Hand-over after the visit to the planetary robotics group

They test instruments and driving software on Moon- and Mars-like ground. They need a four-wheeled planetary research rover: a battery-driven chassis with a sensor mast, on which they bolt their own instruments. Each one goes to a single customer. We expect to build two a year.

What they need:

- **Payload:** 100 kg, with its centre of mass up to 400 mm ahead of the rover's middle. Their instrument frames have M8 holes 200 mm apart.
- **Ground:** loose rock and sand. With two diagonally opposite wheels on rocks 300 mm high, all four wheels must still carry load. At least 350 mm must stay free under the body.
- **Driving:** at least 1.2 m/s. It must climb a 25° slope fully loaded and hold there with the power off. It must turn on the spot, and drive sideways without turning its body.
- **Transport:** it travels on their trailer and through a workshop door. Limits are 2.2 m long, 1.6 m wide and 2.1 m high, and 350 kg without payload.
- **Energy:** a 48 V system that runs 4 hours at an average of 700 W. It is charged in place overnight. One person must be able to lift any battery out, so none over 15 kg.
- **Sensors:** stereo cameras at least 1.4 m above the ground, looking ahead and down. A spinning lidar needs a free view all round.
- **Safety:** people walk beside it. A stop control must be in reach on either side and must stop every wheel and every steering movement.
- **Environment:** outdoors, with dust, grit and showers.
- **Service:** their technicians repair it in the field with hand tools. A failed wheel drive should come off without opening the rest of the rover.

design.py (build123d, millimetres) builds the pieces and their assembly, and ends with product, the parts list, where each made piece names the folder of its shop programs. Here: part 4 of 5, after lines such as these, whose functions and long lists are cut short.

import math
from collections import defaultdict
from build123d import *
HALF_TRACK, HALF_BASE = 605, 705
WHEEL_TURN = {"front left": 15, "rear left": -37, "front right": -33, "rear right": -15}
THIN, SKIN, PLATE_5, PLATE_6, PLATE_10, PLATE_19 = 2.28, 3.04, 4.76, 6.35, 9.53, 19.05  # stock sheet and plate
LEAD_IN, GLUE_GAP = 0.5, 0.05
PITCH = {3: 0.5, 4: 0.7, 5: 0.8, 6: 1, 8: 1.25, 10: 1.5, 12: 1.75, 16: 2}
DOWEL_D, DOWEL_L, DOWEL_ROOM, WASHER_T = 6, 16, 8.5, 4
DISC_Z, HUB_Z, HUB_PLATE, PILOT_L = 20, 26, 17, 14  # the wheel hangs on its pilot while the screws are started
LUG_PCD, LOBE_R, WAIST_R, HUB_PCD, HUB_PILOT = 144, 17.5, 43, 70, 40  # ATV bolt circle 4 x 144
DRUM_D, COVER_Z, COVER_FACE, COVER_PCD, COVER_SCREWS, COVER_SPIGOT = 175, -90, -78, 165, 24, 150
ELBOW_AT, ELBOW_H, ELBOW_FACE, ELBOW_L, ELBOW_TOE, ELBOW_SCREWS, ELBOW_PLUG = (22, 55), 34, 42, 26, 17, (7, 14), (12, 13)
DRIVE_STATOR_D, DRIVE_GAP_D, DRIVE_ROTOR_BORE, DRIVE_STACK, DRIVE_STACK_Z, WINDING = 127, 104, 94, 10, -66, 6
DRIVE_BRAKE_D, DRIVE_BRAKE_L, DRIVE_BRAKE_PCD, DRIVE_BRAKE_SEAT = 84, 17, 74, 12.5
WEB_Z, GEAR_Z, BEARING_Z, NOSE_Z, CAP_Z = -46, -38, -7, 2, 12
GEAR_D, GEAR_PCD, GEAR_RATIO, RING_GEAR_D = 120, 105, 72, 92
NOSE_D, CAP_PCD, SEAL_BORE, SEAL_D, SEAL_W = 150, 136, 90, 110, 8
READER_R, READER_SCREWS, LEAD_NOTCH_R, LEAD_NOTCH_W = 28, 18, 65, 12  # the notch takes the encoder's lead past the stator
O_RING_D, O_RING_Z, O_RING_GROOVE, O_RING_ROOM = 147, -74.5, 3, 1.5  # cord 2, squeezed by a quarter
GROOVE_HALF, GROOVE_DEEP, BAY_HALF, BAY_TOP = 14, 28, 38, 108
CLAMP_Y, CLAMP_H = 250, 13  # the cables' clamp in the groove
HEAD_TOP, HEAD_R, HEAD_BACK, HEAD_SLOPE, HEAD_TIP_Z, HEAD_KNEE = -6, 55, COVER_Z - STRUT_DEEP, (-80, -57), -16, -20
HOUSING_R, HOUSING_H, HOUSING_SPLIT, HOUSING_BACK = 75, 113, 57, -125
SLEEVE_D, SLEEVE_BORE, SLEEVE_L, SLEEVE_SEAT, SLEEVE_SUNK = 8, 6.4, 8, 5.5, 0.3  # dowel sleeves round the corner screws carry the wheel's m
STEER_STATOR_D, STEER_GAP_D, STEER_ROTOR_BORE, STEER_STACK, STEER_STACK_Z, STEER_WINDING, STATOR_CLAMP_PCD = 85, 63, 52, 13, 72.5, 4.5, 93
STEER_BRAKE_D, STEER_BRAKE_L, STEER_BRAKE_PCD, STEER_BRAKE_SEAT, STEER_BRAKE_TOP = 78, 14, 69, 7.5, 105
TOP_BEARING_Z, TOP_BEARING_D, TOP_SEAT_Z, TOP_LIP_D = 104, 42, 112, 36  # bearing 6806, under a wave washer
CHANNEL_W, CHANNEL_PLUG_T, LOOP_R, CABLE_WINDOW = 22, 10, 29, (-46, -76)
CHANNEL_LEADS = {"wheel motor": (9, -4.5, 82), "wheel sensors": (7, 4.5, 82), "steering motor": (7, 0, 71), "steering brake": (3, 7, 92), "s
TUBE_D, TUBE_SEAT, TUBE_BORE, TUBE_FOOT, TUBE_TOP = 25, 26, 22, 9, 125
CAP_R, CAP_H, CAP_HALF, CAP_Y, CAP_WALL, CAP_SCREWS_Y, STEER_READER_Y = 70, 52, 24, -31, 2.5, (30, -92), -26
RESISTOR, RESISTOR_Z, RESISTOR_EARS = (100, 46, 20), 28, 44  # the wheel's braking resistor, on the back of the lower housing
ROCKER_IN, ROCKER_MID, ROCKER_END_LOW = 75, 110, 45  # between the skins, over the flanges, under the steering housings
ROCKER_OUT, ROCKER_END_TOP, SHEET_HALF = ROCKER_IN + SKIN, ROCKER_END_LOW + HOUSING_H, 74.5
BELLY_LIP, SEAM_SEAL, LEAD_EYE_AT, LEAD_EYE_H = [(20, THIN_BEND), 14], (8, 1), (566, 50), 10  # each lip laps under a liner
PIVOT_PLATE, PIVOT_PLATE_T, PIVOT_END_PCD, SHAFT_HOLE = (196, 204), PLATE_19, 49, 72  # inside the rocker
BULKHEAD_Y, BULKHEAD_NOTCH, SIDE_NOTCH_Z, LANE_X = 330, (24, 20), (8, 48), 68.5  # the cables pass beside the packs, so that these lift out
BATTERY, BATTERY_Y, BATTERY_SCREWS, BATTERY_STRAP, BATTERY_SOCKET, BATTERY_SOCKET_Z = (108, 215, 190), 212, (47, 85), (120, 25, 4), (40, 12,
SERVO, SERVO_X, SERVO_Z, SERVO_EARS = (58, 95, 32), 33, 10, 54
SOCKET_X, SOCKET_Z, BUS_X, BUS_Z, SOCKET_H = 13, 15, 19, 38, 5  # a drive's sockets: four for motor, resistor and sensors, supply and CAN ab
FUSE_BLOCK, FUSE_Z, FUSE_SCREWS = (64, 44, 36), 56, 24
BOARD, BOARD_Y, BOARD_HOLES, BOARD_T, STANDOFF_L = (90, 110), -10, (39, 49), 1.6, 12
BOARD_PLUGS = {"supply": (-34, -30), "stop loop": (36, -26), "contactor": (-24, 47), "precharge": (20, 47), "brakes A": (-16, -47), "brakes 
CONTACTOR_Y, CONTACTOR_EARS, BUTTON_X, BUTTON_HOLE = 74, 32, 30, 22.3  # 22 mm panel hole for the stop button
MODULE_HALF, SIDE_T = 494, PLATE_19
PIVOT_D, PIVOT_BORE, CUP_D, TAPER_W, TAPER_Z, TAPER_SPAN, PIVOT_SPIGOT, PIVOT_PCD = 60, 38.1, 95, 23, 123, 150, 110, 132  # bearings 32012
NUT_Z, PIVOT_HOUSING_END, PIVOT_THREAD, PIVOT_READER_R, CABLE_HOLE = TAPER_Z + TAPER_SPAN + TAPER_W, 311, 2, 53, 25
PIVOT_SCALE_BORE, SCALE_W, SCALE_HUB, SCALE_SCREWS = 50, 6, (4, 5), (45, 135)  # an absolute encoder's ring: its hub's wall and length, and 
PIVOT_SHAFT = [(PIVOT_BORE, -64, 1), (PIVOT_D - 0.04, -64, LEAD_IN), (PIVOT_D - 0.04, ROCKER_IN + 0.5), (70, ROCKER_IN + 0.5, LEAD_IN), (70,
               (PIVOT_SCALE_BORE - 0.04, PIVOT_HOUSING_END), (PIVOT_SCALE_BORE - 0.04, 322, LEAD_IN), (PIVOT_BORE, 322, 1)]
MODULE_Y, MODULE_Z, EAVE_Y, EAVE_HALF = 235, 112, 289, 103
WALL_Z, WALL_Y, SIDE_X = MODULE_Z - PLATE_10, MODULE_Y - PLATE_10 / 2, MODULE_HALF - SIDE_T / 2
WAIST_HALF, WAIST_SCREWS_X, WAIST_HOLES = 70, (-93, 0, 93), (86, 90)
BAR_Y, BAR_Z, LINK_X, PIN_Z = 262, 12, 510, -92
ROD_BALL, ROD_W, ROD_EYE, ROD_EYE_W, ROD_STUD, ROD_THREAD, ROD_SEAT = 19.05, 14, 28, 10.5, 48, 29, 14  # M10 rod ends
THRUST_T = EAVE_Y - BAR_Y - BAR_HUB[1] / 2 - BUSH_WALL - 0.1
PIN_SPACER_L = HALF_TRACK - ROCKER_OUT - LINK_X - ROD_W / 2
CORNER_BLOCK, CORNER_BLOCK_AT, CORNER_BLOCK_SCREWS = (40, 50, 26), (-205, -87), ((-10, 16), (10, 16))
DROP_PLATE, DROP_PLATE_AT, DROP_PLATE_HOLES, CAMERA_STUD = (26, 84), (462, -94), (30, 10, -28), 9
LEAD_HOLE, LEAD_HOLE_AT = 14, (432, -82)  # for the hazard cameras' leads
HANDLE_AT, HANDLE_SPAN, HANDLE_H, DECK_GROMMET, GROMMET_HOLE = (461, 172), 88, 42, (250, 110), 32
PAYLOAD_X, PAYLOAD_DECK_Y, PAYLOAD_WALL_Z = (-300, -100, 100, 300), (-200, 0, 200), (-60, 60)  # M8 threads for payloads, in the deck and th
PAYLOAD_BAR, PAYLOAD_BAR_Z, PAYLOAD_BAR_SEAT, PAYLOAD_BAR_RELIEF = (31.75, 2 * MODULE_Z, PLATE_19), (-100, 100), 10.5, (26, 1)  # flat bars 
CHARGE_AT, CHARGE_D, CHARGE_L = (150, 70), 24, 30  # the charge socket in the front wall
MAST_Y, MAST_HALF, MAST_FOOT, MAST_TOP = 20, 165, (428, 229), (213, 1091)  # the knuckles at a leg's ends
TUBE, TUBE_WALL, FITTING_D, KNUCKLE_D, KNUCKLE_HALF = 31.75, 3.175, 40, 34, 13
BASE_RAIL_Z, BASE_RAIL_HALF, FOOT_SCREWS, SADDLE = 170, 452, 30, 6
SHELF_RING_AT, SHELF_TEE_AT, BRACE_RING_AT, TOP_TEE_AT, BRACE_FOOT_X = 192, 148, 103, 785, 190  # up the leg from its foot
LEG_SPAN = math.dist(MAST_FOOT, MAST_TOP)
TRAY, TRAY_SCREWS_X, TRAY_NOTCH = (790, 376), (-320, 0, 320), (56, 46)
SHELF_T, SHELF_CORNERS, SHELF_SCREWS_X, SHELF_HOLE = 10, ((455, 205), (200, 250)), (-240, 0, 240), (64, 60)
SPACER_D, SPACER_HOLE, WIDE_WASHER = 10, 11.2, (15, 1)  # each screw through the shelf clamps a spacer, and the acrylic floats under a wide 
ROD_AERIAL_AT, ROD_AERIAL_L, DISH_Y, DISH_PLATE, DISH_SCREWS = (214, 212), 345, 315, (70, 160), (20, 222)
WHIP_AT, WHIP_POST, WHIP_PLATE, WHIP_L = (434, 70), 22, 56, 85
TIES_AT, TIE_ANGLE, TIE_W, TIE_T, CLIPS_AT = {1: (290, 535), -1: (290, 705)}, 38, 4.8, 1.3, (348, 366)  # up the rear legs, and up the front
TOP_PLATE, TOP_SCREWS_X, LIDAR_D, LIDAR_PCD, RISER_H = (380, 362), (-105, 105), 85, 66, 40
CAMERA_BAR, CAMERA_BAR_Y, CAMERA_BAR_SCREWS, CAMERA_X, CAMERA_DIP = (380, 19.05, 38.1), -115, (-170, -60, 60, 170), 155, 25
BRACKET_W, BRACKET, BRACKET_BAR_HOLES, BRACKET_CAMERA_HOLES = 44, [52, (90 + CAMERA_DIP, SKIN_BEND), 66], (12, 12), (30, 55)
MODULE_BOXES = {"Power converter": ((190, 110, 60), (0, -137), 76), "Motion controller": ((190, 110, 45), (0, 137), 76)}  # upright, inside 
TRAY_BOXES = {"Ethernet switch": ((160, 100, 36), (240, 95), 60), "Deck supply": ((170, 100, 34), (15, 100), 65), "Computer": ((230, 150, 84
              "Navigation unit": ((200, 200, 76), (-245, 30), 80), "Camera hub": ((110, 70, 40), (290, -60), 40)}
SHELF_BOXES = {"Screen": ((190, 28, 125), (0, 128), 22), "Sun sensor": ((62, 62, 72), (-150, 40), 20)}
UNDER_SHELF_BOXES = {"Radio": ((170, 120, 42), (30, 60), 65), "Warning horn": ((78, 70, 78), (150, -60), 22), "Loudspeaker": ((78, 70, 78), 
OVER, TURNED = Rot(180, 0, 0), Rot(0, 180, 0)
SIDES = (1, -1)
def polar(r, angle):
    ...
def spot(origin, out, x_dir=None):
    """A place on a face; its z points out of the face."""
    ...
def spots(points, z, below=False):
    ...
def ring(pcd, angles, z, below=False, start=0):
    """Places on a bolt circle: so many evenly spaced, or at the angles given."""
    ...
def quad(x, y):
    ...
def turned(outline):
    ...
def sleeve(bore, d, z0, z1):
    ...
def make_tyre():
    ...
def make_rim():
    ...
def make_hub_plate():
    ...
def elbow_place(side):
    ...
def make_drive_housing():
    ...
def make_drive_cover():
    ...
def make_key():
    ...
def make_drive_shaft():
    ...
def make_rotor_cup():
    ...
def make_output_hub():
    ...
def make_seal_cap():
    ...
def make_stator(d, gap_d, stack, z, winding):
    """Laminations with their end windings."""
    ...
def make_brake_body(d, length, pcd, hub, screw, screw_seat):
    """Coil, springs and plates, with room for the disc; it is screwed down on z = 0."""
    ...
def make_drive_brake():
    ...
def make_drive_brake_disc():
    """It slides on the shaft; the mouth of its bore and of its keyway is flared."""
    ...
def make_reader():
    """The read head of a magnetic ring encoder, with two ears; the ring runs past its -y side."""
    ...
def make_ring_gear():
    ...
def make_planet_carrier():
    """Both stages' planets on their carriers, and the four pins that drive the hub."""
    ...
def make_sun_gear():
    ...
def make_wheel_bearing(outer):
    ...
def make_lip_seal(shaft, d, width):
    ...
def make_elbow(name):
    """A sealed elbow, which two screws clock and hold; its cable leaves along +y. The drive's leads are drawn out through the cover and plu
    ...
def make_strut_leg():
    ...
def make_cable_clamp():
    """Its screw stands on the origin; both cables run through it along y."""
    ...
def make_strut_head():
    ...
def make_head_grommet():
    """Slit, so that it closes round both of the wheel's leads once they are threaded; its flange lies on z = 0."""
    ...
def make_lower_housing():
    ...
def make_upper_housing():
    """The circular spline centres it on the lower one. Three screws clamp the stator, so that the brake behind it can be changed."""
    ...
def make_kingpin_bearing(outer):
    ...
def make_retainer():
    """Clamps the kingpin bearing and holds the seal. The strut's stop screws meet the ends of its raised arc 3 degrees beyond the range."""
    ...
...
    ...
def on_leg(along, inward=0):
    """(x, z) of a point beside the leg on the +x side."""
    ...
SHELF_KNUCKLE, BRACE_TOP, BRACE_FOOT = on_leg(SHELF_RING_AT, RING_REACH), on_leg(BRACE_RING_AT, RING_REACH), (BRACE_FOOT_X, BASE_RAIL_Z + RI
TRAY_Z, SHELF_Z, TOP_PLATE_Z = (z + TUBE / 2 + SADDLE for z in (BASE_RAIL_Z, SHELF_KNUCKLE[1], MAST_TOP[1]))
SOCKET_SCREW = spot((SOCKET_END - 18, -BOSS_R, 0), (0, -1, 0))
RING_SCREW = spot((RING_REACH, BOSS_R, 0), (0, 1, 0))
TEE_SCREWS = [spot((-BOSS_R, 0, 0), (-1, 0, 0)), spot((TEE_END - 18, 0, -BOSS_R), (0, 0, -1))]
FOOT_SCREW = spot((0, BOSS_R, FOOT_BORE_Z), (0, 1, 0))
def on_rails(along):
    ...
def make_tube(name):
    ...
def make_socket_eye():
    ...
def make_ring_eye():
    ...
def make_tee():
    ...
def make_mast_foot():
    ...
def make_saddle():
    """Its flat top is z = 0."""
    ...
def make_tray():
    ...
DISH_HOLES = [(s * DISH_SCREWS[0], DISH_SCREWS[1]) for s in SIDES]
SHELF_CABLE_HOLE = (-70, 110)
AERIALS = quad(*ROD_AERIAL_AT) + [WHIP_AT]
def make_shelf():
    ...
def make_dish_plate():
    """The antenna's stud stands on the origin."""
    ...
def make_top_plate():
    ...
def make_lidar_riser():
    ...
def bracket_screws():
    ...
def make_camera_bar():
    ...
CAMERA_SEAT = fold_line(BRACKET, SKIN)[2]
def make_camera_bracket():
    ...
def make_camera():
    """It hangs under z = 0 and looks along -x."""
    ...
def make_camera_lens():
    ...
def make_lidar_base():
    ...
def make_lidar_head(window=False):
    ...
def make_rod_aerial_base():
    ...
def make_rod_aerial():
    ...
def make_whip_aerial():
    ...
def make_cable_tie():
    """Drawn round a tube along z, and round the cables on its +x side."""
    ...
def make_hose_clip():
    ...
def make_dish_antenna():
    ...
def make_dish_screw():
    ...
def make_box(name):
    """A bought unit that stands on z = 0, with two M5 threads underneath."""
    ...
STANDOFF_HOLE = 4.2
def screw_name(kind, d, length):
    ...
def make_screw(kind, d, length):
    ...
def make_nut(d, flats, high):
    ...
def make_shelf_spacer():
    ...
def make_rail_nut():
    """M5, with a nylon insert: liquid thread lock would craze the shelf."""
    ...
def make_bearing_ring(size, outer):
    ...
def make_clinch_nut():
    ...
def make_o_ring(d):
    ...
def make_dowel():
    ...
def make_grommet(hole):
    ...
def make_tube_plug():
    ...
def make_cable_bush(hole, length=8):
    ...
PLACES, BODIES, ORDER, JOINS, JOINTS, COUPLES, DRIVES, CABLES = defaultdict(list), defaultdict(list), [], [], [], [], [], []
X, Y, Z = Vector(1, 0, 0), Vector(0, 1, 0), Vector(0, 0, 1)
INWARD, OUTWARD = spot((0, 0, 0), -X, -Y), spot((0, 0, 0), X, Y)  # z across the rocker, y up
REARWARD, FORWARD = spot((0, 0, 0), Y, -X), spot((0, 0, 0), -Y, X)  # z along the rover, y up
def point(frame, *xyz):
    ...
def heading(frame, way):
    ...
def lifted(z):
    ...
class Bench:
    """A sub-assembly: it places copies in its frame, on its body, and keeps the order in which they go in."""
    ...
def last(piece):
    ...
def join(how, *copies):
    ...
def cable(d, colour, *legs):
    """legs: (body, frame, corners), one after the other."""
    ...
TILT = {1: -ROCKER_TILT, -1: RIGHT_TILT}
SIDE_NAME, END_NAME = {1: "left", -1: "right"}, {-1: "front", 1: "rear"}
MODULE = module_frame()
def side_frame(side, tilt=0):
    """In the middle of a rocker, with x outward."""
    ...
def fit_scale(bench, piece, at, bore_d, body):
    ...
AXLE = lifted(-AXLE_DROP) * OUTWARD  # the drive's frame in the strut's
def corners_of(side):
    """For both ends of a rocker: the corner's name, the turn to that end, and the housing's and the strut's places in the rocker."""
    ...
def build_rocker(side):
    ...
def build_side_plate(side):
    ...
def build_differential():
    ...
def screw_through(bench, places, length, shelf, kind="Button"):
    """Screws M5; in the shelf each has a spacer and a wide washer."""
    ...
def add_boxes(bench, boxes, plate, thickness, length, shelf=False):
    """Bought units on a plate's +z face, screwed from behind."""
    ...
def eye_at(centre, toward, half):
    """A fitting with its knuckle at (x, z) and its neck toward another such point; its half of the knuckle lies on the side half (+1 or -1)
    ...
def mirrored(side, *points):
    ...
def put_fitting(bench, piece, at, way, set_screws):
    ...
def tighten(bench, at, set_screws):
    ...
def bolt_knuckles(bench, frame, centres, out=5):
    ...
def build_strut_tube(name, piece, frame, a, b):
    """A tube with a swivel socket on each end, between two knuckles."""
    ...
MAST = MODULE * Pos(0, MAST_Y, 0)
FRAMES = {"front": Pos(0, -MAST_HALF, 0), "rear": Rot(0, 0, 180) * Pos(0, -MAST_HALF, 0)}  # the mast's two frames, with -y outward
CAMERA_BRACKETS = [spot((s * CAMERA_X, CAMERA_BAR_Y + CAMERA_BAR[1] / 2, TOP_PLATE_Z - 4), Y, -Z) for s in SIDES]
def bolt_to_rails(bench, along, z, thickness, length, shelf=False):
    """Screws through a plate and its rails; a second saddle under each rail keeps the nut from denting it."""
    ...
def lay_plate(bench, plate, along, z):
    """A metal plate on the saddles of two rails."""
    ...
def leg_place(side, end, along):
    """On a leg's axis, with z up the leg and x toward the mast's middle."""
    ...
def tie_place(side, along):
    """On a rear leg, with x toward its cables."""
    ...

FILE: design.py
def build_mast():
    mast = Bench("mast", MAST, "module")
    mast.put("Shelf", lifted(SHELF_Z))
    for name, (_, (x, y), _) in UNDER_SHELF_BOXES.items():
        mast.put(name, Pos(x, y, SHELF_Z) * TURNED, -Z)
    screw_through(mast, spots(box_holes(UNDER_SHELF_BOXES), SHELF_Z + SHELF_T), 20, shelf=True)
    mast.step([mast.place("Saddle", at) for at in spots(on_rails(SHELF_SCREWS_X), SHELF_Z)], -Z, 40)
    for name, frame in FRAMES.items():
        rail = build_strut_tube(f"{name} shelf rail", "Shelf rail", MAST * frame, *mirrored(-1, SHELF_KNUCKLE), SHELF_KNUCKLE)
        for s in SIDES:
            rail.put("Swivel ring", eye_at(*mirrored(s, SHELF_KNUCKLE, on_leg(SHELF_RING_AT)), 1), Y)
        bolt_knuckles(rail, Pos(), [(s * SHELF_KNUCKLE[0], SHELF_KNUCKLE[1]) for s in SIDES])
        mast.take(rail, -Z, 120)
    bolt_to_rails(mast, SHELF_SCREWS_X, SHELF_Z, SHELF_T, 65, shelf=True)
    add_boxes(mast, SHELF_BOXES, lifted(SHELF_Z), SHELF_T, 20, shelf=True)

    legs = {}
    for side in SIDES:
        up = Vector(side * (MAST_TOP[0] - MAST_FOOT[0]), 0, MAST_TOP[1] - MAST_FOOT[1]).normalized()
        sides = [(FRAMES["front"], side), (FRAMES["rear"], -side)]

        def side_rail(name, along):
            x, z = on_leg(along)
            rail = Bench(f"{SIDE_NAME[side]} {name}", MAST, "module")
            rail.put("Side rail", Pos(side * x, 0, z) * Rot(0, 0, 90))
            tees = [spot((side * x, s * MAST_HALF, z), up, Y * -s) for s in SIDES]
            for s, tee in zip(SIDES, tees):
                put_fitting(rail, "Tee", tee, Y * s, TEE_SCREWS[1:])
            return rail, tees

        for end, (frame, s) in zip(FRAMES, sides):
            x, z = on_leg(LEG_SPAN / 2)
            legs[side, end] = mast.put("Mast leg", frame * eye_at(*mirrored(s, (x, z), MAST_TOP), 1), up, 400)
            tighten(mast, frame * eye_at(*mirrored(s, SHELF_KNUCKLE, on_leg(SHELF_RING_AT)), 1), [RING_SCREW])
        for along in CLIPS_AT if side > 0 else ():
            join("clamp", mast.put("Hose clip", leg_place(side, -1, along) * Rot(0, 0, 180), up, 560), legs[side, "front"])
        for name, along, way in (("lower side rail", SHELF_TEE_AT, -up), ("upper side rail", TOP_TEE_AT, up)):
            rail, tees = side_rail(name, along)
            mast.take(rail, way, 200)
            for tee in tees:
                tighten(mast, tee, TEE_SCREWS[:1])
        put_fitting(mast, "Swivel ring", FRAMES["front"] * eye_at(*mirrored(side, BRACE_TOP, on_leg(BRACE_RING_AT)), 1), -up, [RING_SCREW])
        for frame, s in sides:
            for here, there, way in ((MAST_FOOT, MAST_TOP, -up), (MAST_TOP, MAST_FOOT, up)):
                put_fitting(mast, "Swivel socket", frame * eye_at(*mirrored(s, here, there), 1), way, [SOCKET_SCREW])
    for name, frame in FRAMES.items():
        mast.take(build_strut_tube(f"{name} top rail", "Top rail", MAST * frame, *mirrored(-1, MAST_TOP), MAST_TOP), Vector(heading(frame, -Y)), 80)
        bolt_knuckles(mast, frame, [(s * MAST_TOP[0], MAST_TOP[1]) for s in SIDES])

    head = Bench("sensor head", MAST, "module")
    head.put("Top plate", lifted(TOP_PLATE_Z))
    head.put("Camera bar", Pos(0, CAMERA_BAR_Y, TOP_PLATE_Z), -Z)
    head.screws("Button", 5, 12, spots([(x, CAMERA_BAR_Y) for x in CAMERA_BAR_SCREWS], TOP_PLATE_Z + PLATE_5))
    for side, at in zip(SIDES, CAMERA_BRACKETS):
        camera = Bench(f"{SIDE_NAME[side]} camera", MAST * at, "module")
        camera.put("Camera bracket")
        camera.unit({"Stereo camera": "module", "Stereo camera lens": "module"}, CAMERA_SEAT, Vector(heading(CAMERA_SEAT, -Z)))
        camera.screws("Cap", 4, 8, [CAMERA_SEAT * Pos(x, 0, SKIN) for x in BRACKET_CAMERA_HOLES])
        head.take(camera, -Z, 120)
    head.screws("Cap", 4, 12, [Pos(0, CAMERA_BAR_Y + SKIN, TOP_PLATE_Z) * at for at in bracket_screws()])
    head.put("Lidar riser", lifted(TOP_PLATE_Z + PLATE_5))
    head.unit({"Lidar base": "module", "Lidar head": "module", "Lidar window": "module"}, lifted(TOP_PLATE_Z + PLATE_5 + RISER_H))
    head.screws("Cap", 5, 55, ring(LIDAR_PCD, 4, TOP_PLATE_Z, below=True, start=45))
    lay_plate(mast, head, TOP_SCREWS_X, TOP_PLATE_Z)
    for side in SIDES:
        for along in TIES_AT[side]:
            mast.tie(tie_place(side, along), legs[side, "rear"])

    for at in spots(quad(*ROD_AERIAL_AT), SHELF_Z + SHELF_T):
        join("glue", *mast.unit({"Rod antenna base": "module", "Rod antenna": "module"}, at, travel=40))  # sold so, with the radome bonded into its base
    mast.fit("Whip antenna", [Pos(*WHIP_AT, SHELF_Z + SHELF_T)])
    mast.fit("Antenna washer", spots(AERIALS, SHELF_Z, below=True))
    mast.fit("Antenna nut", spots(AERIALS, SHELF_Z - 3, below=True))
    dish = Bench("satellite antenna", MAST * Pos(0, DISH_Y, SHELF_Z + SHELF_T), "module")
    dish.put("Antenna plate")
    dish.put("Satellite antenna", lifted(PLATE_6))
    dish.fit("Antenna screw", [OVER])
    mast.take(dish, Y)
    screw_through(mast, spots(DISH_HOLES, SHELF_Z, below=True), 20, shelf=True)
    return mast


def build_rover():
    rover = Bench("rover", MODULE, "module")
    rover.put("Floor", lifted(-MODULE_Z))
    housings = {}
    for side in SIDES:
        plate, housings[side] = build_side_plate(side)
        rover.take(plate, X * side)
    front, rear = Pos(0, -WALL_Y, 0) * FORWARD, Pos(0, WALL_Y, 0) * REARWARD
    back = Bench("rear wall", MODULE * rear, "module")
    back.put("Rear wall")
    add_boxes(back, MODULE_BOXES, WALL_INSIDE, PLATE_10, 20)
    face = Bench("front wall", MODULE * front, "module")
    face.put("Front wall")
    face.fit("Charge socket", spots([CHARGE_AT], PLATE_10 / 2))
    face.fit("Charge socket nut", spots([CHARGE_AT], -PLATE_10 / 2, below=True))
    face.fit("Payload bar", spots([(x, 0) for x in PAYLOAD_X], PLATE_10 / 2))
    face.screws("Cap", 8, 20, spots(WALL_THREADS, PLATE_10 / 2 + PAYLOAD_BAR_SEAT))
    face.screws("Set", 8, 8, spots([(x, z) for x in PAYLOAD_X for z in PAYLOAD_BAR_Z], PLATE_10 / 2 + PAYLOAD_BAR[2]))
    rover.take(face, -Y, 150)
    rover.take(back, Y, 150)
    for wall in (front, rear):
        rover.screws("Button", 6, 20, [wall * at for at in spots(CORNER_SCREWS, PLATE_10 / 2)])
    rover.screws("Button", 5, 20, spots(PLATE_SCREWS, -MODULE_Z, below=True))
    rover.fit("Lead grommet", [front * at for at in spots(LEAD_HOLES, -PLATE_10 / 2)])
    for s in SIDES:
        drop = front * Pos(s * DROP_PLATE_AT[0], DROP_PLATE_AT[1], PLATE_10 / 2)
        rover.put("Camera plate", drop, -Y)
        rover.screws("Button", 5, 16, [drop * Pos(0, y, PLATE_10) for y in DROP_PLATE_HOLES[:2]])
        rover.fit("Hazard camera", [drop * Pos(0, DROP_PLATE_HOLES[2], PLATE_10)])

    axle = lifted(BAR_Z) * REARWARD
    rover.put("Bar axle", axle, Y)
    axle_ends = [axle * lifted(MODULE_Y - PLATE_10) * OVER, axle * lifted(EAVE_Y + PLATE_6)]
    rover.fit("Axle washer", axle_ends[:1])
    rover.screws("Button", 8, 16, [axle_ends[0] * lifted(WASHER_T)])

    for side in SIDES:
        body, pivot = f"{SIDE_NAME[side]} rocker", MODULE.inverse() * side_frame(side) * INWARD
        rover.take(build_rocker(side), X * side, 400)
        join("press", rover.bearing("Pivot bearing", pivot * lifted(NUT_Z) * OVER, X * -side, body, "module", 60)[1], housings[side])
        rover.put("Pivot lock nut", pivot * lifted(NUT_Z), X * -side, 40, body)
        fit_scale(rover, "Pivot encoder ring", pivot * lifted(PIVOT_HOUSING_END), PIVOT_SCALE_BORE, body)
        join("press", rover.put("Pivot cable bush", pivot * lifted(PIVOT_SHAFT[-1][1]), X * -side, 30, body), last("Pivot shaft"))
        rover.put("Pivot encoder head", pivot * Pos(0, PIVOT_READER_R - 0.5, PIVOT_HOUSING_END), X * -side, 30)
        rover.screws("Cap", 3, 8, [pivot * at for at in spots(PIVOT_READER_HOLES, PIVOT_HOUSING_END + 2)])

    rover.put("Thrust ring", axle * lifted(MODULE_Y), Y)
    rover.take(build_differential(), [Y * 90, Z * 300])
    for side in SIDES:
        body, pin = f"{SIDE_NAME[side]} rocker", Rot(TILT[side], 0, 0) * spot((side * (HALF_TRACK - ROCKER_OUT), BAR_Y, PIN_Z), X * -side)
        rover.put("Link spacer", pin, -Z, 80, body)
        rover.screws("Hex", 10, 40, [pin * lifted(PIN_SPACER_L + ROD_W)], body)

    top = Bench("deck", MODULE * lifted(WALL_Z), "module")
    top.put("Deck")
    top.fit("Handle", spots(quad(*HANDLE_AT), PLATE_10))
    top.screws("Button", 5, 20, spots(HANDLE_HOLES, 0, below=True))
    top.fit("Grommet", spots(GROMMETS, 0))
    top.screws("Set", 8, 8, spots(DECK_THREADS, PLATE_10))
    rover.take(top)
    rover.screws("Button", 5, 20, spots(PLATE_SCREWS, MODULE_Z))
    rover.put("Thrust ring", axle * lifted(EAVE_Y - THRUST_T), Y)
    waist = Pos(0, EAVE_Y, 0) * REARWARD
    rover.put("Waisted plate", waist, Y)
    rover.screws("Button", 4, 16, [waist * Pos(x, s * (MODULE_Z - PLATE_10 / 2), PLATE_6) for x in WAIST_SCREWS_X for s in SIDES])
    rover.fit("Axle washer", axle_ends[1:])
    rover.screws("Button", 8, 16, [axle_ends[1] * lifted(WASHER_T)])

    base = Bench("mast base", MAST, "module")
    base.steps = rover.steps
    for name, frame in FRAMES.items():
        rail = Bench(f"{name} base rail", MAST * frame, "module")
        tube = rail.put("Base rail", lifted(BASE_RAIL_Z))
        for s in SIDES:
            if name == "front":
                at = eye_at(*mirrored(s, BRACE_FOOT, (BRACE_FOOT_X, BASE_RAIL_Z)), 1)
                rail.put("Swivel ring", at, X * s, 320)
                tighten(rail, at, [RING_SCREW])
            put_fitting(rail, "Mast foot", Pos(s * MAST_FOOT[0], 0, MODULE_Z), X * s, [FOOT_SCREW])
            join("press", rail.put("Tube plug", spot((s * BASE_RAIL_HALF, 0, BASE_RAIL_Z), X * s), X * s, 30), tube)
        base.take(rail)
    rover.screws("Cap", 6, 16, spots(FOOT_HOLES, MODULE_Z + 8))
    tray = Bench("tray", MAST, "module")
    tray.put("Tray", lifted(TRAY_Z))
    add_boxes(tray, TRAY_BOXES, lifted(TRAY_Z), PLATE_5, 12)
    lay_plate(base, tray, TRAY_SCREWS_X, TRAY_Z)
    base.take(build_mast(), Z, 400)
    for frame in FRAMES.values():
        bolt_knuckles(base, frame, [(s * MAST_FOOT[0], MAST_FOOT[1]) for s in SIDES], 80)
    for side in SIDES:
        ends = mirrored(side, BRACE_FOOT, BRACE_TOP)
        base.take(build_strut_tube(f"{SIDE_NAME[side]} brace", "Mast brace", MAST * FRAMES["front"], *ends), -Y, 100)
        bolt_knuckles(base, FRAMES["front"], ends)

    for side in SIDES:
        for corner, _, _, strut in corners_of(side):
            wheel = Bench(f"{corner} wheel", side_frame(side, TILT[side]) * strut * AXLE * Rot(0, 0, WHEEL_TURN[corner]), f"{corner} wheel")
            wheel.unit({"Rim": wheel.body, "Tyre": wheel.body})
            wheel.put("Hub plate", lifted(HUB_Z))
            wheel.screws("Button", 10, 16, ring(LUG_PCD, 4, DISC_Z, below=True, start=45))
            rover.take(wheel, X * side)
            wheel.steps = rover.steps
            wheel.screws("Cap", 8, 25, ring(HUB_PCD, 8, HUB_Z + HUB_PLATE, start=22.5))
    ORDER.extend(rover.steps)


SOCKET_Y = BULKHEAD_Y + PLATE_10 / 2 + SERVO[2] + SOCKET_H


def lay_drive_leads(body, frame, side):
    """Inside a hub drive: from the motor elbow's plug to the winding and the brake, or from the sensor elbow's to the Hall sensors and the encoder, with slack in the cover's channel."""
    low, start = COVER_FACE - 2, math.degrees(math.atan2(ELBOW_AT[1], ELBOW_AT[0])) - 6

    def in_channel(r, *stops):
        return [(side * x, y, z) for angle, z in stops for x, y in [polar(r, start - angle)]]

    slack = [(angle, low) for angle in range(0, 101, 25)]
    cable(5 if side > 0 else 3, "red" if side > 0 else "grey", (body, frame, in_channel(58, *slack, (125, DRIVE_STACK_Z - WINDING))))
    if side > 0:
        cable(3, "grey", (body, frame, in_channel(53, *slack[:-1]) + in_channel(DRIVE_BRAKE_D / 2, (100, COVER_FACE + 3))))
    else:
        under = WEB_Z - 2
        cable(2.5, "grey", (body, frame, [(ELBOW_PLUG[0] / 2 - ELBOW_AT[0], ELBOW_AT[1], low), (0, ELBOW_AT[1], low), (0, LEAD_NOTCH_R + 1, COVER_FACE + 4), (0, LEAD_NOTCH_R + 1, under), (0, READER_R + 6.5, under)]))

def lay_corner_cables(corner, body, rocker, end, housing, strut):
    """From the two servo drives at a rocker's end to its steering unit, its wheel and its braking resistor."""
    ends, top, leg, moving = rocker * end, rocker * housing, rocker * strut, f"{corner} strut"
    inlet, lift, upper, lower = HALF_BASE + HOUSING_BACK, ROCKER_END_LOW, SERVO_Z + SOCKET_Z, SERVO_Z - SOCKET_Z

    def through_channel(name, colour, socket, corners, *beyond):
        (d, x, z), (from_x, from_z) = CHANNEL_LEADS[name], socket
        cable(d, colour, (body, ends, [(from_x, SOCKET_Y, from_z), (from_x, SOCKET_Y + 60, from_z), (x, inlet - 40, lift + z), (x, inlet, lift + z)]), (body, top, [(x, HOUSING_BACK + CHANNEL_PLUG_T + 2, z), *corners]), *beyond)

    for name, side, lane in (("wheel motor", 1, -6), ("wheel sensors", -1, 2.5)):
        (_, x, z), crest, elbow = CHANNEL_LEADS[name], HOUSING_H + 12 + LOOP_R, AXLE * elbow_place(side)
        mouth, back = (Vector(point(elbow, 0, y, ELBOW_H)) for y in (ELBOW_L, ELBOW_L + 36))
        groove_x = HEAD_BACK + GROOVE_DEEP - CLAMP_H
        through_channel(name, "black", (-side * SOCKET_X - SERVO_X, upper), [(lane, -2 * LOOP_R, z), (x, -2 * LOOP_R, crest), (x, 0, crest), (x, 0, TUBE_TOP - 12)],
                        (moving, leg, [(0, -x, 0), (0, -x, -52), (groove_x, -x, -45), (groove_x, -x, back.Z + 40), (back.X, -x, back.Z), mouth]))
        lay_drive_leads(moving, leg * AXLE, side)
    through_channel("steering motor", "black", (SERVO_X - SOCKET_X, lower), [(0, -STEER_STATOR_D / 2, CHANNEL_LEADS["steering motor"][2])])
    through_channel("steering brake", "grey", (SERVO_X + SOCKET_X, lower), [(8.5, -90, 94), (8.5, 1 - STEER_BRAKE_D / 2, 96)])
    through_channel("steering encoder", "grey", (SERVO_X + SOCKET_X, upper), [(8.5, -66, 100), (8.5, -66, HOUSING_H + 5), (2, STEER_READER_Y - 16, HOUSING_H + 4), (2, STEER_READER_Y - 6.5, HOUSING_H + 4)])
    inward, socket, (y, z) = -math.copysign(1, strut.position.Y), -SERVO_X - SOCKET_X, LEAD_EYE_AT
    eye = inward * (ROCKER_IN - LEAD_EYE_H)
    cable(5, "black", (body, ends, [(socket, SOCKET_Y, lower), (socket, SOCKET_Y + 60, lower), (eye, y - 46, z - 36), (eye, y, z - 16), (eye, y, lift + RESISTOR_Z), (inward * (RESISTOR_EARS - 6), y, lift + RESISTOR_Z)]))


def wall_socket(name, dx, z, ahead=0):
    """A socket in the front of a box on the module's rear wall, or a point ahead of it."""
    (_, _, high), (_, across), _ = MODULE_BOXES[name]
    return dx - across, MODULE_Y - PLATE_10 - high - ahead, z


def lay_rocker_cables(side):
    body, rocker, fixed = f"{SIDE_NAME[side]} rocker", side_frame(side, TILT[side]), side_frame(side)
    for corner, end, housing, strut in corners_of(side):
        lay_corner_cables(corner, body, rocker, end, housing, strut)
    stud, board, bore_end = 60 - ROCKER_MID, STANDOFF_L + BOARD_T + 10 - ROCKER_MID - THIN, -PIVOT_SHAFT[-1][1]
    pack, outlet = BATTERY_Y - BATTERY[1] / 2 - BATTERY_SOCKET[1], SKIN + BATTERY_SOCKET_Z - ROCKER_MID
    fuse_back, fuse_end, bus, low_bus, cross = PIVOT_PLATE_T - ROCKER_IN, FUSE_BLOCK[0] / 2, SERVO_Z + BUS_Z, SERVO_Z - BUS_Z, 80
    fuse_front = fuse_back + FUSE_BLOCK[2]
    plugs = {name: (x, BOARD_Y + y) for name, (x, y) in BOARD_PLUGS.items()}

    def run(d, colour, *corners):
        cable(d, colour, (body, rocker, corners))

    def to_servo(e, lane, reach, x, z):
        """Along the outer skin, past pack and bulkhead, and round into a drive's socket."""
        return [(LANE_X, e * (SOCKET_Y + reach), lane), (x, e * (SOCKET_Y + reach), z), (x, e * SOCKET_Y, z)]

    def through_pivot(d, colour, corners, e, name):
        """corners end before the shaft's cross hole at the end e; the cable goes on through the shaft to a box in the module."""
        (x, _, z), y = corners[-1], 5 * e
        socket = wall_socket(name, side * 30 + 3 * y, z)
        cable(d, colour, (body, rocker, [*corners, (x, y, z), (-90, y, z)]), ("module", fixed, [(bore_end + 40, y, z), (bore_end, y, z)]),
              ("module", MODULE, [(side * (HALF_TRACK + bore_end - 5), side * y, z), (socket[0], side * y, z), socket]))

    run(8, "red", (13, pack, outlet), (13, 52, outlet), (13, 52, 10), (12, CONTACTOR_Y, stud + 24), (12, CONTACTOR_Y, stud))
    run(8, "red", (13, -pack, outlet), (13, -52, outlet), (12, -52, stud - 5), (12, CONTACTOR_Y - 8, stud - 5))
    for d, x, y, z in ((8, -12, 60, 44), (5, 12, 68, 68)):  # from both studs of the contactor to the fuse block
        run(d, "red", (x, CONTACTOR_Y, stud), (x, CONTACTOR_Y, stud + 14), (fuse_back + 10, y, 6), (fuse_back + 10, y, z), (fuse_back + 10, fuse_end, z))
    for e in SIDES:
        run(8, "black", (4.5, e * pack, outlet), (4.5, e * 10, outlet), (fuse_front, e * 10, outlet))
        for z, lane, reach, x in ((48, 24, 24, SERVO_X), (60, 33, 34, -SERVO_X)):
            run(7, "red", (fuse_front - 8, e * fuse_end, z), (fuse_front - 8, e * cross, z), (LANE_X, e * cross, lane), *to_servo(e, lane, reach, x, bus))
        can = [(30, e * 44, 2), (30, e * (cross + 10), 2), (30, e * (cross + 10), 41), (LANE_X, e * (cross + 10), 41), *to_servo(e, 41, 44, -SERVO_X - BUS_X, bus)]
        through_pivot(4, "blue", [*reversed(can), (3, e * 44, 2)], e, "Motion controller")
        for colour, x, z in (("blue", SERVO_X - BUS_X, bus), ("grey", SERVO_X - SOCKET_X, low_bus)):  # from one drive on to the other
            run(4, colour, *[(s * x, e * (SOCKET_Y + out), z) for s, out in ((1, 0), (1, 16), (-1, 16), (-1, 0))])
        over, top = ROCKER_MID - 13, SKIN + BATTERY[2] - ROCKER_MID
        run(4, "blue", (SERVO_X + BUS_X, e * SOCKET_Y, bus), (SERVO_X + BUS_X, e * (SOCKET_Y + 14), bus), (0, e * (SOCKET_Y + 14), over), (0, e * (BULKHEAD_Y - 30), over), (0, e * (BULKHEAD_Y - 30), top))
        x, y = plugs["brakes B" if e > 0 else "brakes A"]
        rise = [(42, y, board + 20), (42, cross, -45), (42, cross, 16)] if e > 0 else [(x, -cross, board + 20), (x, -cross, 16)]
        run(4, "grey", (x, y, board), (x, y, board + 20), *rise, (LANE_X, e * cross, 16), *to_servo(e, 16, 16, SERVO_X + SOCKET_X, low_bus))
    run(4, "grey", (*plugs["contactor"], board), (*plugs["contactor"], board + 16), (-12, CONTACTOR_Y - 21, board + 16))
    for s in SIDES:  # from the precharge plug to both studs
        x, y = plugs["precharge"][0] + 3.8 * s, plugs["precharge"][1]
        run(2, "red", (x, y, board), (x, y, stud - 14 + 2 * s), (s * 26, CONTACTOR_Y - 26, stud - 5), (s * 17, CONTACTOR_Y - 6, stud - 5))
    through_pivot(7, "red", [(fuse_front, 14, 46), (3, 14, 46), (3, 58, 46), (3, 58, -5)], 1, "Power converter")
    through_pivot(5, "red", [(*plugs["supply"], board), (*plugs["supply"], -5), (3, plugs["supply"][1], -5)], -1, "Power converter")
    through_pivot(4, "yellow", [(BUTTON_X, 0, ROCKER_MID + THIN - 48), (BUTTON_X, 0, 44), (BUTTON_X, 38, 44), (BUTTON_X, 38, 7), (3, 38, 7)], 1, "Motion controller")
    through_pivot(4, "yellow", [(*plugs["stop loop"], board), (*plugs["stop loop"], 7), (3, plugs["stop loop"][1], 7)], -1, "Motion controller")


def lay_module_cables():
    def run(d, colour, *corners):
        cable(d, colour, ("module", MODULE, corners))

    run(6, "red", wall_socket("Power converter", -35, -45), wall_socket("Power converter", -35, -45, 25), wall_socket("Motion controller", 35, -45, 40), wall_socket("Motion controller", 35, -45))
    x, z = CHARGE_AT
    run(8, "red", (x, CHARGE_L - MODULE_Y, z), (x, wall_socket("Power converter", 0, z)[1], z))
    (_, deep, _), (_, middle), _ = TRAY_BOXES["Computer"]
    for side in SIDES:
        reader, socket = HALF_TRACK - PIVOT_HOUSING_END - 6, wall_socket("Motion controller", side * 15, PIVOT_READER_R)
        run(3, "grey", (side * reader, 0, PIVOT_READER_R), (socket[0], 0, PIVOT_READER_R), socket)
        hole_x, hole_z, front, low = side * LEAD_HOLE_AT[0], LEAD_HOLE_AT[1], -MODULE_Y - 17, -MODULE_Z - 10
        for k, outside in enumerate(([(side * (DROP_PLATE_AT[0] - 10.5), front - 2, low), (hole_x, front - 9, low), (hole_x, front - 9, hole_z)],
                                     [(side * (MODULE_HALF + 13), CORNER_BLOCK_AT[0] - 10.5, low), (side * (MODULE_HALF + 13), front + 11, low), (hole_x + side * 24, front + 7, low - 26), (hole_x - side * 14, front - 5, low), (hole_x, front - 5, hole_z)])):
            lane, rise = hole_z + 1.6 * (2 * k - 1), (side * DECK_GROMMET[0], DECK_GROMMET[1] + 8 * (1 - 2 * k))
            port, ahead, under, socket_z = side * (60 + 12 * k), MAST_Y - TRAY[1] / 2 - 16, MODULE_Z + 16 - 5 * k, TRAY_Z + PLATE_5 + 16
            run(3, "black", *outside[:-1], (*outside[-1][:2], lane), (hole_x, -170, lane), (rise[0], -90, lane), (*rise, lane), (*rise, under),
                (port, ahead + 40, under), (port, ahead, under), (port, ahead, socket_z), (port, MAST_Y + middle - deep / 2, socket_z))


def box_top(name, dx=0, dy=0):
    (_, _, high), (x, y), _ = TRAY_BOXES[name]
    return x + dx, y + dy, TRAY_Z + PLATE_5 + high


def box_back(name, dx=0, up=16):
    """A socket in the rear face of a box on the tray."""
    (_, deep, _), (x, y), _ = TRAY_BOXES[name]
    return x + dx, y + deep / 2, TRAY_Z + PLATE_5 + up


def lay_mast_cables():
    def hang(d, colour, *corners):
        cable(d, colour, ("module", MAST, corners))

    def out_of(at, y, z=None):
        return at[0], y, at[2] if z is None else z

    behind, under = TRAY[1] / 2 + 30, MODULE_Z + 20
    for side, colour, source, end in ((1, "red", "Power converter", box_back("Deck supply", 50)), (-1, "blue", "Motion controller", box_back("Ethernet switch", -60))):
        (x, y, z), hole, far = wall_socket(source, side * 43, 30), (side * DECK_GROMMET[0], DECK_GROMMET[1] - MAST_Y), behind + 14 * (1 - side)
        hang(6, colour, (x, y - MAST_Y, z), (x, hole[1], z), (*hole, z), (*hole, under), (hole[0], far, under), (end[0], far + 16, end[2]), end)
    for k, (colour, a, b) in enumerate((("blue", ("Ethernet switch", -35), ("Navigation unit", 70)), ("red", ("Deck supply", -25), ("Navigation unit", 40)), ("red", ("Deck supply", 25), ("Ethernet switch", -10)))):
        a, b = box_back(*a, 10 + 6 * k), box_back(*b, 10 + 6 * k)
        hang(5, colour, a, out_of(a, behind - 24 + 8 * k), out_of(b, behind - 24 + 8 * k), b)
    switch, deck, computer, hub = map(box_top, ("Ethernet switch", "Deck supply", "Computer", "Camera hub"))
    arch = computer[2] + 30
    for colour, a, b, dx in (("blue", switch, computer, 60), ("black", deck, computer, 0), ("blue", switch, hub, 20)):
        hang(5, colour, (a[0] + dx / 2, a[1] - 30, a[2]), (a[0] + dx / 2, a[1] - 30, arch), (b[0] + dx, b[1] + 10, arch), (b[0] + dx, b[1] + 10, b[2]))
    for colour, a, name, dx in (("blue", switch, "Radio", -40), ("red", deck, "Radio", 0), ("black", computer, "Warning horn", 95), ("black", computer, "Loudspeaker", -95)):
        (_, deep, high), (x, y), _ = UNDER_SHELF_BOXES[name]
        back = (x + (dx if name == "Radio" else 0), y + deep / 2, SHELF_Z - high / 2 - 5)
        hang(4, colour, (a[0] + dx, a[1] + 25, a[2]), (a[0] + dx, a[1] + 45, arch), (back[0], back[1] + 25, back[2] - 45), out_of(back, back[1] + 25), back)
    for k, (name, ((wide, _, _), (x, y), _)) in enumerate(SHELF_BOXES.items()):
        start, hole, edge = box_top("Computer", -70, 50 + 12 * k), (SHELF_CABLE_HOLE[0] + 3.5 * (1 - 2 * k), SHELF_CABLE_HOLE[1]), (x - 10, y) if name == "Screen" else (x + wide / 2, y + 20)
        hang(4, "black", start, (*start[:2], arch), (*hole, SHELF_Z - 60), (*hole, SHELF_Z + 45), (*edge, SHELF_Z + 45))
    (wide, _, high), (x, y), _ = UNDER_SHELF_BOXES["Radio"]
    for ax, ay in AERIALS:
        end, sag = (x + math.copysign(wide / 2, ax), y + 40 * round(ay / ROD_AERIAL_AT[1]), SHELF_Z - 30), SHELF_Z - 100
        hang(4, "black", (ax, ay, SHELF_Z + SHELF_T - 24), (ax, ay, sag), (end[0] + math.copysign(22, ax), end[1], sag), (end[0] + math.copysign(22, ax), *end[1:]), end)
    end = box_back("Navigation unit", 0, 30)
    hang(5, "black", (-50, DISH_Y, SHELF_Z + SHELF_T + PLATE_6 + 17), (-50, DISH_Y, SHELF_Z - 80), (end[0], behind + 30, end[2]), end)

    def up_leg(side, beside, d, top):
        """Past a rear leg's fittings and through the shelf, then under its ties."""
        clear, lying = FITTING_D / 2 + 6, math.sqrt(((TUBE + d) / 2 + 0.1) ** 2 - beside**2)
        return [tuple(point(tie_place(side, along), out, beside, 0)) for along, out in ((0, clear + 14), (SHELF_TEE_AT - 40, clear), (SHELF_RING_AT + 40, clear), (TIES_AT[side][0] - 15, lying), (top, lying))]

    for k, bracket in enumerate(CAMERA_BRACKETS):
        plug, lead = (tuple(point(bracket * CAMERA_SEAT, x, 0, -15)) for x in (74, 100))
        start, leg = (hub[0] + 15 * k - 10, hub[1] + 15, hub[2]), up_leg(1, 2.6 * (2 * k - 1), 5, TOP_TEE_AT - 90)
        hang(5, "orange", start, (*start[:2], hub[2] + 40), (start[0] - 60, behind + 20, hub[2] + 20), (start[0] + 10, behind + 40, TRAY_Z - 36 + 8 * k), (leg[0][0] - 6, behind + 4, TRAY_Z - 22 + 8 * k), *leg,
             tuple(point(tie_place(1, TOP_TEE_AT + 45), FITTING_D / 2 + 16, 2.6 * (2 * k - 1), 0)), (MAST_TOP[0] - 85 + 5 * k, MAST_HALF - 15, MAST_TOP[1] - 30), (lead[0], lead[1] + 50, lead[2] + 4), lead, plug)
    start, leg, socket = box_back("Ethernet switch", 40), up_leg(-1, 0, 6, TIES_AT[-1][1] + 20), (*polar(LIDAR_D / 2, 120), TOP_PLATE_Z + PLATE_5 + RISER_H + 10)
    hang(6, "black", start, out_of(start, behind + 30), (0, behind + 45, start[2] - 30), (leg[0][0] + 30, behind + 10, TRAY_Z), *leg,
         (55 - MAST_TOP[0], MAST_HALF + 28, MAST_TOP[1] - 20), (65 - MAST_TOP[0], MAST_HALF + 28, TOP_PLATE_Z + 28), (*polar(LIDAR_D, 120), socket[2]), socket)


def lay_cables():
    for side in SIDES:
        lay_rocker_cables(side)
    lay_module_cables()
    lay_mast_cables()


def copies(piece, shape):
    return [place * shape for place in PLACES[piece]]


def screws(kind, d, length):
    return copies(screw_name(kind, d, length), make_screw(kind, d, length))


def threads(d, places, depth, male=False, pitch=None, hand="right"):
    return [{"male": male, "d": d, "pitch": pitch or PITCH[d], "hand": hand, "from": point(at, 0, 0, 0), "to": point(at, 0, 0, -depth)} for at in places]


def made(material, finish="aluminium"):
    return {"material": material, "finish": finish}


def bought(name, finish, grams, material=None, *thread_lists):
    return {"bought": name, "finish": finish, "grams": grams, **({"material": material} if material else {}), **({"threads": sum(thread_lists, [])} if thread_lists else {})}


def box(name, sold_as, finish, grams):
    half = {**MODULE_BOXES, **TRAY_BOXES, **SHELF_BOXES, **UNDER_SHELF_BOXES}[name][2]
    return {name: bought(sold_as, finish, grams, None, threads(5, spots([(s * half, 0) for s in SIDES], 0, below=True), 11))}


if __name__ == "__main__":
    build_rover()
    lay_cables()
    assembly = Compound(children=[
        *copies("Tyre", make_tyre()),  # Tyre
        *copies("Rim", make_rim()),  # Rim
        *copies("Hub plate", make_hub_plate()),  # Hub plate
        *copies("Drive housing", make_drive_housing()),  # Drive housing
        *copies("Drive cover", make_drive_cover()),  # Drive cover
        *copies("Drive shaft", make_drive_shaft()),  # Drive shaft
        *copies("Key", make_key()),  # Key
        *copies("Rotor cup", make_rotor_cup()),  # Rotor cup
        *copies("Drive rotor", sleeve(DRIVE_ROTOR_BORE, DRIVE_GAP_D - 1.2, DRIVE_STACK_Z - 2, DRIVE_STACK_Z + DRIVE_STACK + 0.5)),  # Drive rotor
        *copies("Drive stator", make_stator(DRIVE_STATOR_D - GLUE_GAP, DRIVE_GAP_D, DRIVE_STACK, DRIVE_STACK_Z, WINDING)),  # Drive stator
        *copies("Drive brake", make_drive_brake()),  # Drive brake
        *copies("Drive brake disc", make_drive_brake_disc()),  # Drive brake disc
        *copies("Drive encoder ring", sleeve(30, 41, -53, -48)),  # Drive encoder ring
        *copies("Drive encoder head", make_reader()),  # Drive encoder head
        *copies("Rotor bearing inner ring", make_bearing_ring("6902", outer=False)),  # Rotor bearing inner ring
        *copies("Rotor bearing outer ring", make_bearing_ring("6902", outer=True)),  # Rotor bearing outer ring
        *copies("Sun gear", make_sun_gear()),  # Sun gear
        *copies("Planet carrier", make_planet_carrier()),  # Planet carrier
        *copies("Ring gear", make_ring_gear()),  # Ring gear
        *copies("Wheel bearing inner ring", make_wheel_bearing(outer=False)),  # Wheel bearing inner ring
        *copies("Wheel bearing outer ring", make_wheel_bearing(outer=True)),  # Wheel bearing outer ring
        *copies("Output hub", make_output_hub()),  # Output hub
        *copies("Seal cap", make_seal_cap()),  # Seal cap
        *copies("Hub seal", make_lip_seal(SEAL_BORE, SEAL_D, SEAL_W)),  # Hub seal
        *copies("Cover O-ring", make_o_ring(O_RING_D)),  # Cover O-ring
        *copies("Cap O-ring", make_o_ring(GEAR_D)),  # Cap O-ring
        *copies("Motor elbow", make_elbow("Motor elbow")),  # Motor elbow
        *copies("Sensor elbow", make_elbow("Sensor elbow")),  # Sensor elbow
        *copies("Strut leg", make_strut_leg()),  # Strut leg
        *copies("Strut head", make_strut_head()),  # Strut head
        *copies("Dowel", make_dowel()),  # Dowel
        *copies("Cable clamp", make_cable_clamp()),  # Cable clamp
        *copies("Head grommet", make_head_grommet()),  # Head grommet
        *copies("Lower steering housing", make_lower_housing()),  # Lower steering housing
        *copies("Upper steering housing", make_upper_housing()),  # Upper steering housing
        *copies("Dowel sleeve", turned([(SLEEVE_BORE, -SLEEVE_L), (SLEEVE_D + 0.02, -SLEEVE_L, 0.3), (SLEEVE_D + 0.02, 0), (SLEEVE_BORE, 0)])),  # Dowel sleeve
        *copies("Kingpin bearing inner ring", make_kingpin_bearing(outer=False)),  # Kingpin bearing inner ring
        *copies("Kingpin bearing outer ring", make_kingpin_bearing(outer=True)),  # Kingpin bearing outer ring
        *copies("Bearing retainer", make_retainer()),  # Bearing retainer
        *copies("Steering spindle", make_spindle()),  # Steering spindle
        *copies("Seal collar", make_seal_collar()),  # Seal collar
        *copies("Circular spline", make_circular_spline()),  # Circular spline
        *copies("Flexspline", make_flexspline()),  # Flexspline
        *copies("Flexspline washer", make_flex_washer()),  # Flexspline washer
        *copies("Wave generator", make_wave_generator()),  # Wave generator
        *copies("Steering shaft", make_steering_shaft()),  # Steering shaft
        *copies("Steering rotor", sleeve(STEER_ROTOR_BORE, STEER_GAP_D - 1, STEER_STACK_Z - 2, STEER_STACK_Z + STEER_STACK)),  # Steering rotor
        *copies("Steering stator", make_stator(STEER_STATOR_D - 0.04, STEER_GAP_D, STEER_STACK, STEER_STACK_Z, STEER_WINDING)),  # Steering stator
        *copies("Stator washer", sleeve(4.3, 12, 0, 1)),  # Stator washer
        *copies("Steering brake", make_brake_body(STEER_BRAKE_D, STEER_BRAKE_L, STEER_BRAKE_PCD, 41, 3, STEER_BRAKE_SEAT)),  # Steering brake
        *copies("Steering brake disc", make_steering_brake_disc()),  # Steering brake disc
        *copies("Cable tube", make_cable_tube()),  # Cable tube
        *copies("Tube bearing inner ring", make_bearing_ring("6805", outer=False)),  # Tube bearing inner ring
        *copies("Tube bearing outer ring", make_bearing_ring("6805", outer=True)),  # Tube bearing outer ring
        *copies("Top bearing inner ring", make_bearing_ring("6806", outer=False)),  # Top bearing inner ring
        *copies("Top bearing outer ring", make_bearing_ring("6806", outer=True)),  # Top bearing outer ring
        *copies("Wave washer", sleeve(TOP_LIP_D + 1, TOP_BEARING_D - 0.4, 0, TOP_SEAT_Z - TOP_BEARING_Z - 7)),  # Wave washer
        *copies("Steering encoder ring", make_scale(TUBE_D, 38)),  # Steering encoder ring
        *copies("Steering encoder head", make_reader()),  # Steering encoder head
        *copies("Cable cap", make_cable_cap()),  # Cable cap
        *copies("Cap gasket", make_cap_gasket()),  # Cap gasket
        *copies("Channel plug", make_channel_plug()),  # Channel plug
        *copies("Braking resistor", make_resistor()),  # Braking resistor
        *copies("Lead eye", make_lead_eye()),  # Lead eye
        *copies("Outer skin", make_skin()),  # Outer skin
        *copies("Left inner skin", make_skin(link_end=1)),  # Left inner skin
        *copies("Right inner skin", make_skin(link_end=-1)),  # Right inner skin
        *copies("Arch liner", make_arch_liner()),  # Arch liner
        *copies("End lid", make_end_lid()),  # End lid
        *copies("Clinch nut", make_clinch_nut()),  # Clinch nut
        *copies("Rocker lid", make_lid()),  # Rocker lid
        *copies("Seam seal", make_seam_seal()),  # Seam seal
        *copies("Belly", make_belly()),  # Belly
        *copies("Bulkhead", make_bulkhead()),  # Bulkhead
        *copies("Battery tray", make_battery_tray()),  # Battery tray
        *copies("Battery pack", make_battery()),  # Battery pack
        *copies("Servo drive", make_servo_drive()),  # Servo drive
        *copies("Fuse block", make_fuse_block()),  # Fuse block
        *copies("Contactor", make_contactor()),  # Contactor
        *copies("Stop board", make_stop_board()),  # Stop board
        *copies("Standoff", sleeve(3, STANDOFF_HOLE, 0, STANDOFF_L)),  # Standoff
        *copies("Stop button", make_button_body()),  # Stop button
        *copies("Stop button head", make_button_head()),  # Stop button head
        *copies("Stop button nut", sleeve(22, 30, 0, 5)),  # Stop button nut
        *copies("Inner pivot plate", make_pivot_plate(inner=True)),  # Inner pivot plate
        *copies("Outer pivot plate", make_pivot_plate(inner=False)),  # Outer pivot plate
        *copies("Pivot shaft", make_pivot_shaft()),  # Pivot shaft
        *copies("Cross hole bush", make_cable_bush(CABLE_HOLE, 16)),  # Cross hole bush
        *copies("Stop block", make_stop_block()),  # Stop block
        *copies("Stop pad", make_stop_pad()),  # Stop pad
        *copies("Stop arm", make_stop_arm()),  # Stop arm
        *copies("Link rib", make_link_rib()),  # Link rib
        *copies("Link spacer", make_pin_spacer()),  # Link spacer
        *copies("Pivot housing", make_pivot_housing()),  # Pivot housing
        *copies("Pivot bearing inner ring", make_taper_bearing(cup=False)),  # Pivot bearing inner ring
        *copies("Pivot bearing outer ring", make_taper_bearing(cup=True)),  # Pivot bearing outer ring
        *copies("Pivot seal", make_lip_seal(70, CUP_D, 10)),  # Pivot seal
        *copies("Pivot lock nut", make_lock_nut()),  # Pivot lock nut
        *copies("Pivot encoder ring", make_scale(PIVOT_SCALE_BORE, 91)),  # Pivot encoder ring
        *copies("Pivot encoder head", make_reader()),  # Pivot encoder head
        *copies("Floor", make_floor()),  # Floor
        *copies("Deck", make_deck()),  # Deck
        *copies("Front wall", make_wall(rear=False)),  # Front wall
        *copies("Payload bar", make_payload_bar()),  # Payload bar
        *copies("Charge socket", make_charge_socket()),  # Charge socket
        *copies("Charge socket nut", make_nut(CHARGE_D, 30, 5)),  # Charge socket nut
        *copies("Rear wall", make_wall(rear=True)),  # Rear wall
        *copies("Side plate", make_side_plate()),  # Side plate
        *copies("Waisted plate", make_waisted_plate()),  # Waisted plate
        *copies("Bar hub", make_bar_hub()),  # Bar hub
        *copies("Bar arm", make_bar_arm()),  # Bar arm
        *copies("Bar axle", make_bar_axle()),  # Bar axle
        *copies("Thrust ring", make_thrust_ring()),  # Thrust ring
        *copies("Axle washer", sleeve(8.4, 23, 0, WASHER_T)),  # Axle washer
        *copies("Bar bush", make_bar_bush()),  # Bar bush
        *copies("Turnbuckle", make_turnbuckle()),  # Turnbuckle
        *copies("Right-hand rod end", make_rod_end()),  # Right-hand rod end
        *copies("Right-hand rod end ball", make_rod_ball()),  # Right-hand rod end ball
        *copies("Left-hand rod end", make_rod_end()),  # Left-hand rod end
        *copies("Left-hand rod end ball", make_rod_ball()),  # Left-hand rod end ball
        *copies("Right-hand jam nut", make_nut(10, 16, 5)),  # Right-hand jam nut
        *copies("Left-hand jam nut", make_nut(10, 16, 5)),  # Left-hand jam nut
        *copies("Camera block", make_corner_block()),  # Camera block
        *copies("Camera plate", make_drop_plate()),  # Camera plate
        *copies("Hazard camera", make_hazard_camera()),  # Hazard camera
        *copies("Handle", make_handle()),  # Handle
        *copies("Grommet", make_grommet(GROMMET_HOLE)),  # Grommet
        *copies("Lead grommet", make_grommet(LEAD_HOLE)),  # Lead grommet
        *copies("Cable bush", make_cable_bush(TUBE_BORE)),  # Cable bush
        *copies("Pivot cable bush", make_cable_bush(PIVOT_BORE)),  # Pivot cable bush
        *copies("Mast foot", make_mast_foot()),  # Mast foot
        *copies("Swivel socket", make_socket_eye()),  # Swivel socket
        *copies("Swivel ring", make_ring_eye()),  # Swivel ring
        *copies("Tee", make_tee()),  # Tee
        *copies("Saddle", make_saddle()),  # Saddle
        *copies("Rail nut", make_rail_nut()),  # Rail nut
        *copies("Knuckle nut", make_nut(8, 13, 6.8)),  # Knuckle nut
        *copies("Mast leg", make_tube("Mast leg")),  # Mast leg
        *copies("Top rail", make_tube("Top rail")),  # Top rail
        *copies("Shelf rail", make_tube("Shelf rail")),  # Shelf rail
        *copies("Base rail", make_tube("Base rail")),  # Base rail
        *copies("Side rail", make_tube("Side rail")),  # Side rail
        *copies("Mast brace", make_tube("Mast brace")),  # Mast brace
        *copies("Tray", make_tray()),  # Tray
        *copies("Shelf", make_shelf()),  # Shelf
        *copies("Shelf spacer", make_shelf_spacer()),  # Shelf spacer
        *copies("Shelf washer", sleeve(5.3, WIDE_WASHER[0], 0, WIDE_WASHER[1])),  # Shelf washer
        *copies("Top plate", make_top_plate()),  # Top plate
        *copies("Camera bar", make_camera_bar()),  # Camera bar
        *copies("Camera bracket", make_camera_bracket()),  # Camera bracket
        *copies("Stereo camera", make_camera()),  # Stereo camera
        *copies("Stereo camera lens", make_camera_lens()),  # Stereo camera lens

        *copies("Lidar riser", make_lidar_riser()),  # Lidar riser
        *copies("Lidar base", make_lidar_base()),  # Lidar base
        *copies("Lidar head", make_lidar_head()),  # Lidar head
        *copies("Lidar window", make_lidar_head(window=True)),  # Lidar window
        *copies("Rod antenna base", make_rod_aerial_base()),  # Rod antenna base
        *copies("Rod antenna", make_rod_aerial()),  # Rod antenna
        *copies("Whip antenna", make_whip_aerial()),  # Whip antenna
        *copies("Cable tie", make_cable_tie()),  # Cable tie
        *copies("Hose clip", make_hose_clip()),  # Hose clip
        *copies("Tube plug", make_tube_plug()),  # Tube plug
        *copies("Antenna washer", sleeve(17, 30, 0, 3)),  # Antenna washer
        *copies("Antenna nut", make_nut(16, 24, 8)),  # Antenna nut
        *copies("Antenna plate", make_dish_plate()),  # Antenna plate
        *copies("Satellite antenna", make_dish_antenna()),  # Satellite antenna
        *copies("Antenna screw", make_dish_screw()),  # Antenna screw
        *copies("Power converter", make_box("Power converter")),  # Power converter
        *copies("Motion controller", make_box("Motion controller")),  # Motion controller
        *copies("Ethernet switch", make_box("Ethernet switch")),  # Ethernet switch
        *copies("Deck supply", make_box("Deck supply")),  # Deck supply
        *copies("Computer", make_box("Computer")),  # Computer
        *copies("Navigation unit", make_box("Navigation unit")),  # Navigation unit
        *copies("Camera hub", make_box("Camera hub")),  # Camera hub
        *copies("Screen", make_box("Screen")),  # Screen
        *copies("Sun sensor", make_box("Sun sensor")),  # Sun sensor
        *copies("Radio", make_box("Radio")),  # Radio
        *copies("Warning horn", make_box("Warning horn")),  # Warning horn
        *copies("Loudspeaker", make_box("Loudspeaker")),  # Loudspeaker
        *screws("Button", 4, 8),  # Button screw M4x8 with thread lock
        *screws("Button", 4, 10),  # Button screw M4x10 with thread lock
        *screws("Button", 4, 16),  # Button screw M4x16
        *screws("Button", 5, 12),  # Button screw M5x12 with thread lock
        *screws("Button", 5, 16),  # Button screw M5x16
        *screws("Button", 5, 20),  # Button screw M5x20
        *screws("Button", 5, 55),  # Button screw M5x55
        *screws("Button", 6, 12),  # Button screw M6x12 with thread lock
        *screws("Button", 6, 20),  # Button screw M6x20 with thread lock
        *screws("Button", 8, 16),  # Button screw M8x16 with thread lock
        *screws("Button", 8, 35),  # Button screw M8x35 with thread lock
        *screws("Button", 10, 16),  # Button screw M10x16 with thread lock
        *screws("Cap", 3, 8),  # Cap screw M3x8
        *screws("Cap", 3, 12),  # Cap screw M3x12
        *screws("Cap", 3, 45),  # Cap screw M3x45
        *screws("Cap", 4, 8),  # Cap screw M4x8 with thread lock
        *screws("Cap", 4, 10),  # Cap screw M4x10 with thread lock
        *screws("Cap", 4, 12),  # Cap screw M4x12
        *screws("Cap", 4, 16),  # Cap screw M4x16
        *screws("Cap", 4, 20),  # Cap screw M4x20 with thread lock
        *screws("Cap", 4, 25),  # Cap screw M4x25 with thread lock
        *screws("Cap", 5, 16),  # Cap screw M5x16
        *screws("Cap", 5, 25),  # Cap screw M5x25 with thread lock
        *screws("Cap", 5, 50),  # Cap screw M5x50
        *screws("Cap", 5, 55),  # Cap screw M5x55
        *screws("Cap", 5, 65),  # Cap screw M5x65
        *screws("Cap", 6, 16),  # Cap screw M6x16
        *screws("Cap", 6, 20),  # Cap screw M6x20 with thread lock
        *screws("Cap", 6, 55),  # Cap screw M6x55
        *screws("Cap", 8, 20),  # Cap screw M8x20
        *screws("Cap", 8, 25),  # Cap screw M8x25 with thread lock
        *screws("Cap", 8, 30),  # Cap screw M8x30
        *screws("Cap", 10, 35),  # Cap screw M10x35
        *screws("Hex", 10, 30),  # Hex screw M10x30 with thread lock
        *screws("Hex", 10, 40),  # Hex screw M10x40 with thread lock
        *screws("Low", 8, 12),  # Low screw M8x12 with thread lock
        *screws("Set", 3, 4),  # Set screw M3x4 with thread lock
        *screws("Set", 8, 8),  # Set screw M8x8 with thread lock
    ])

    SOFT, HARD, SHEET, STEEL = "aluminium 6061-T6", "aluminium 7075-T6", "aluminium 5052-H32", "alloy steel 42CrMo4"
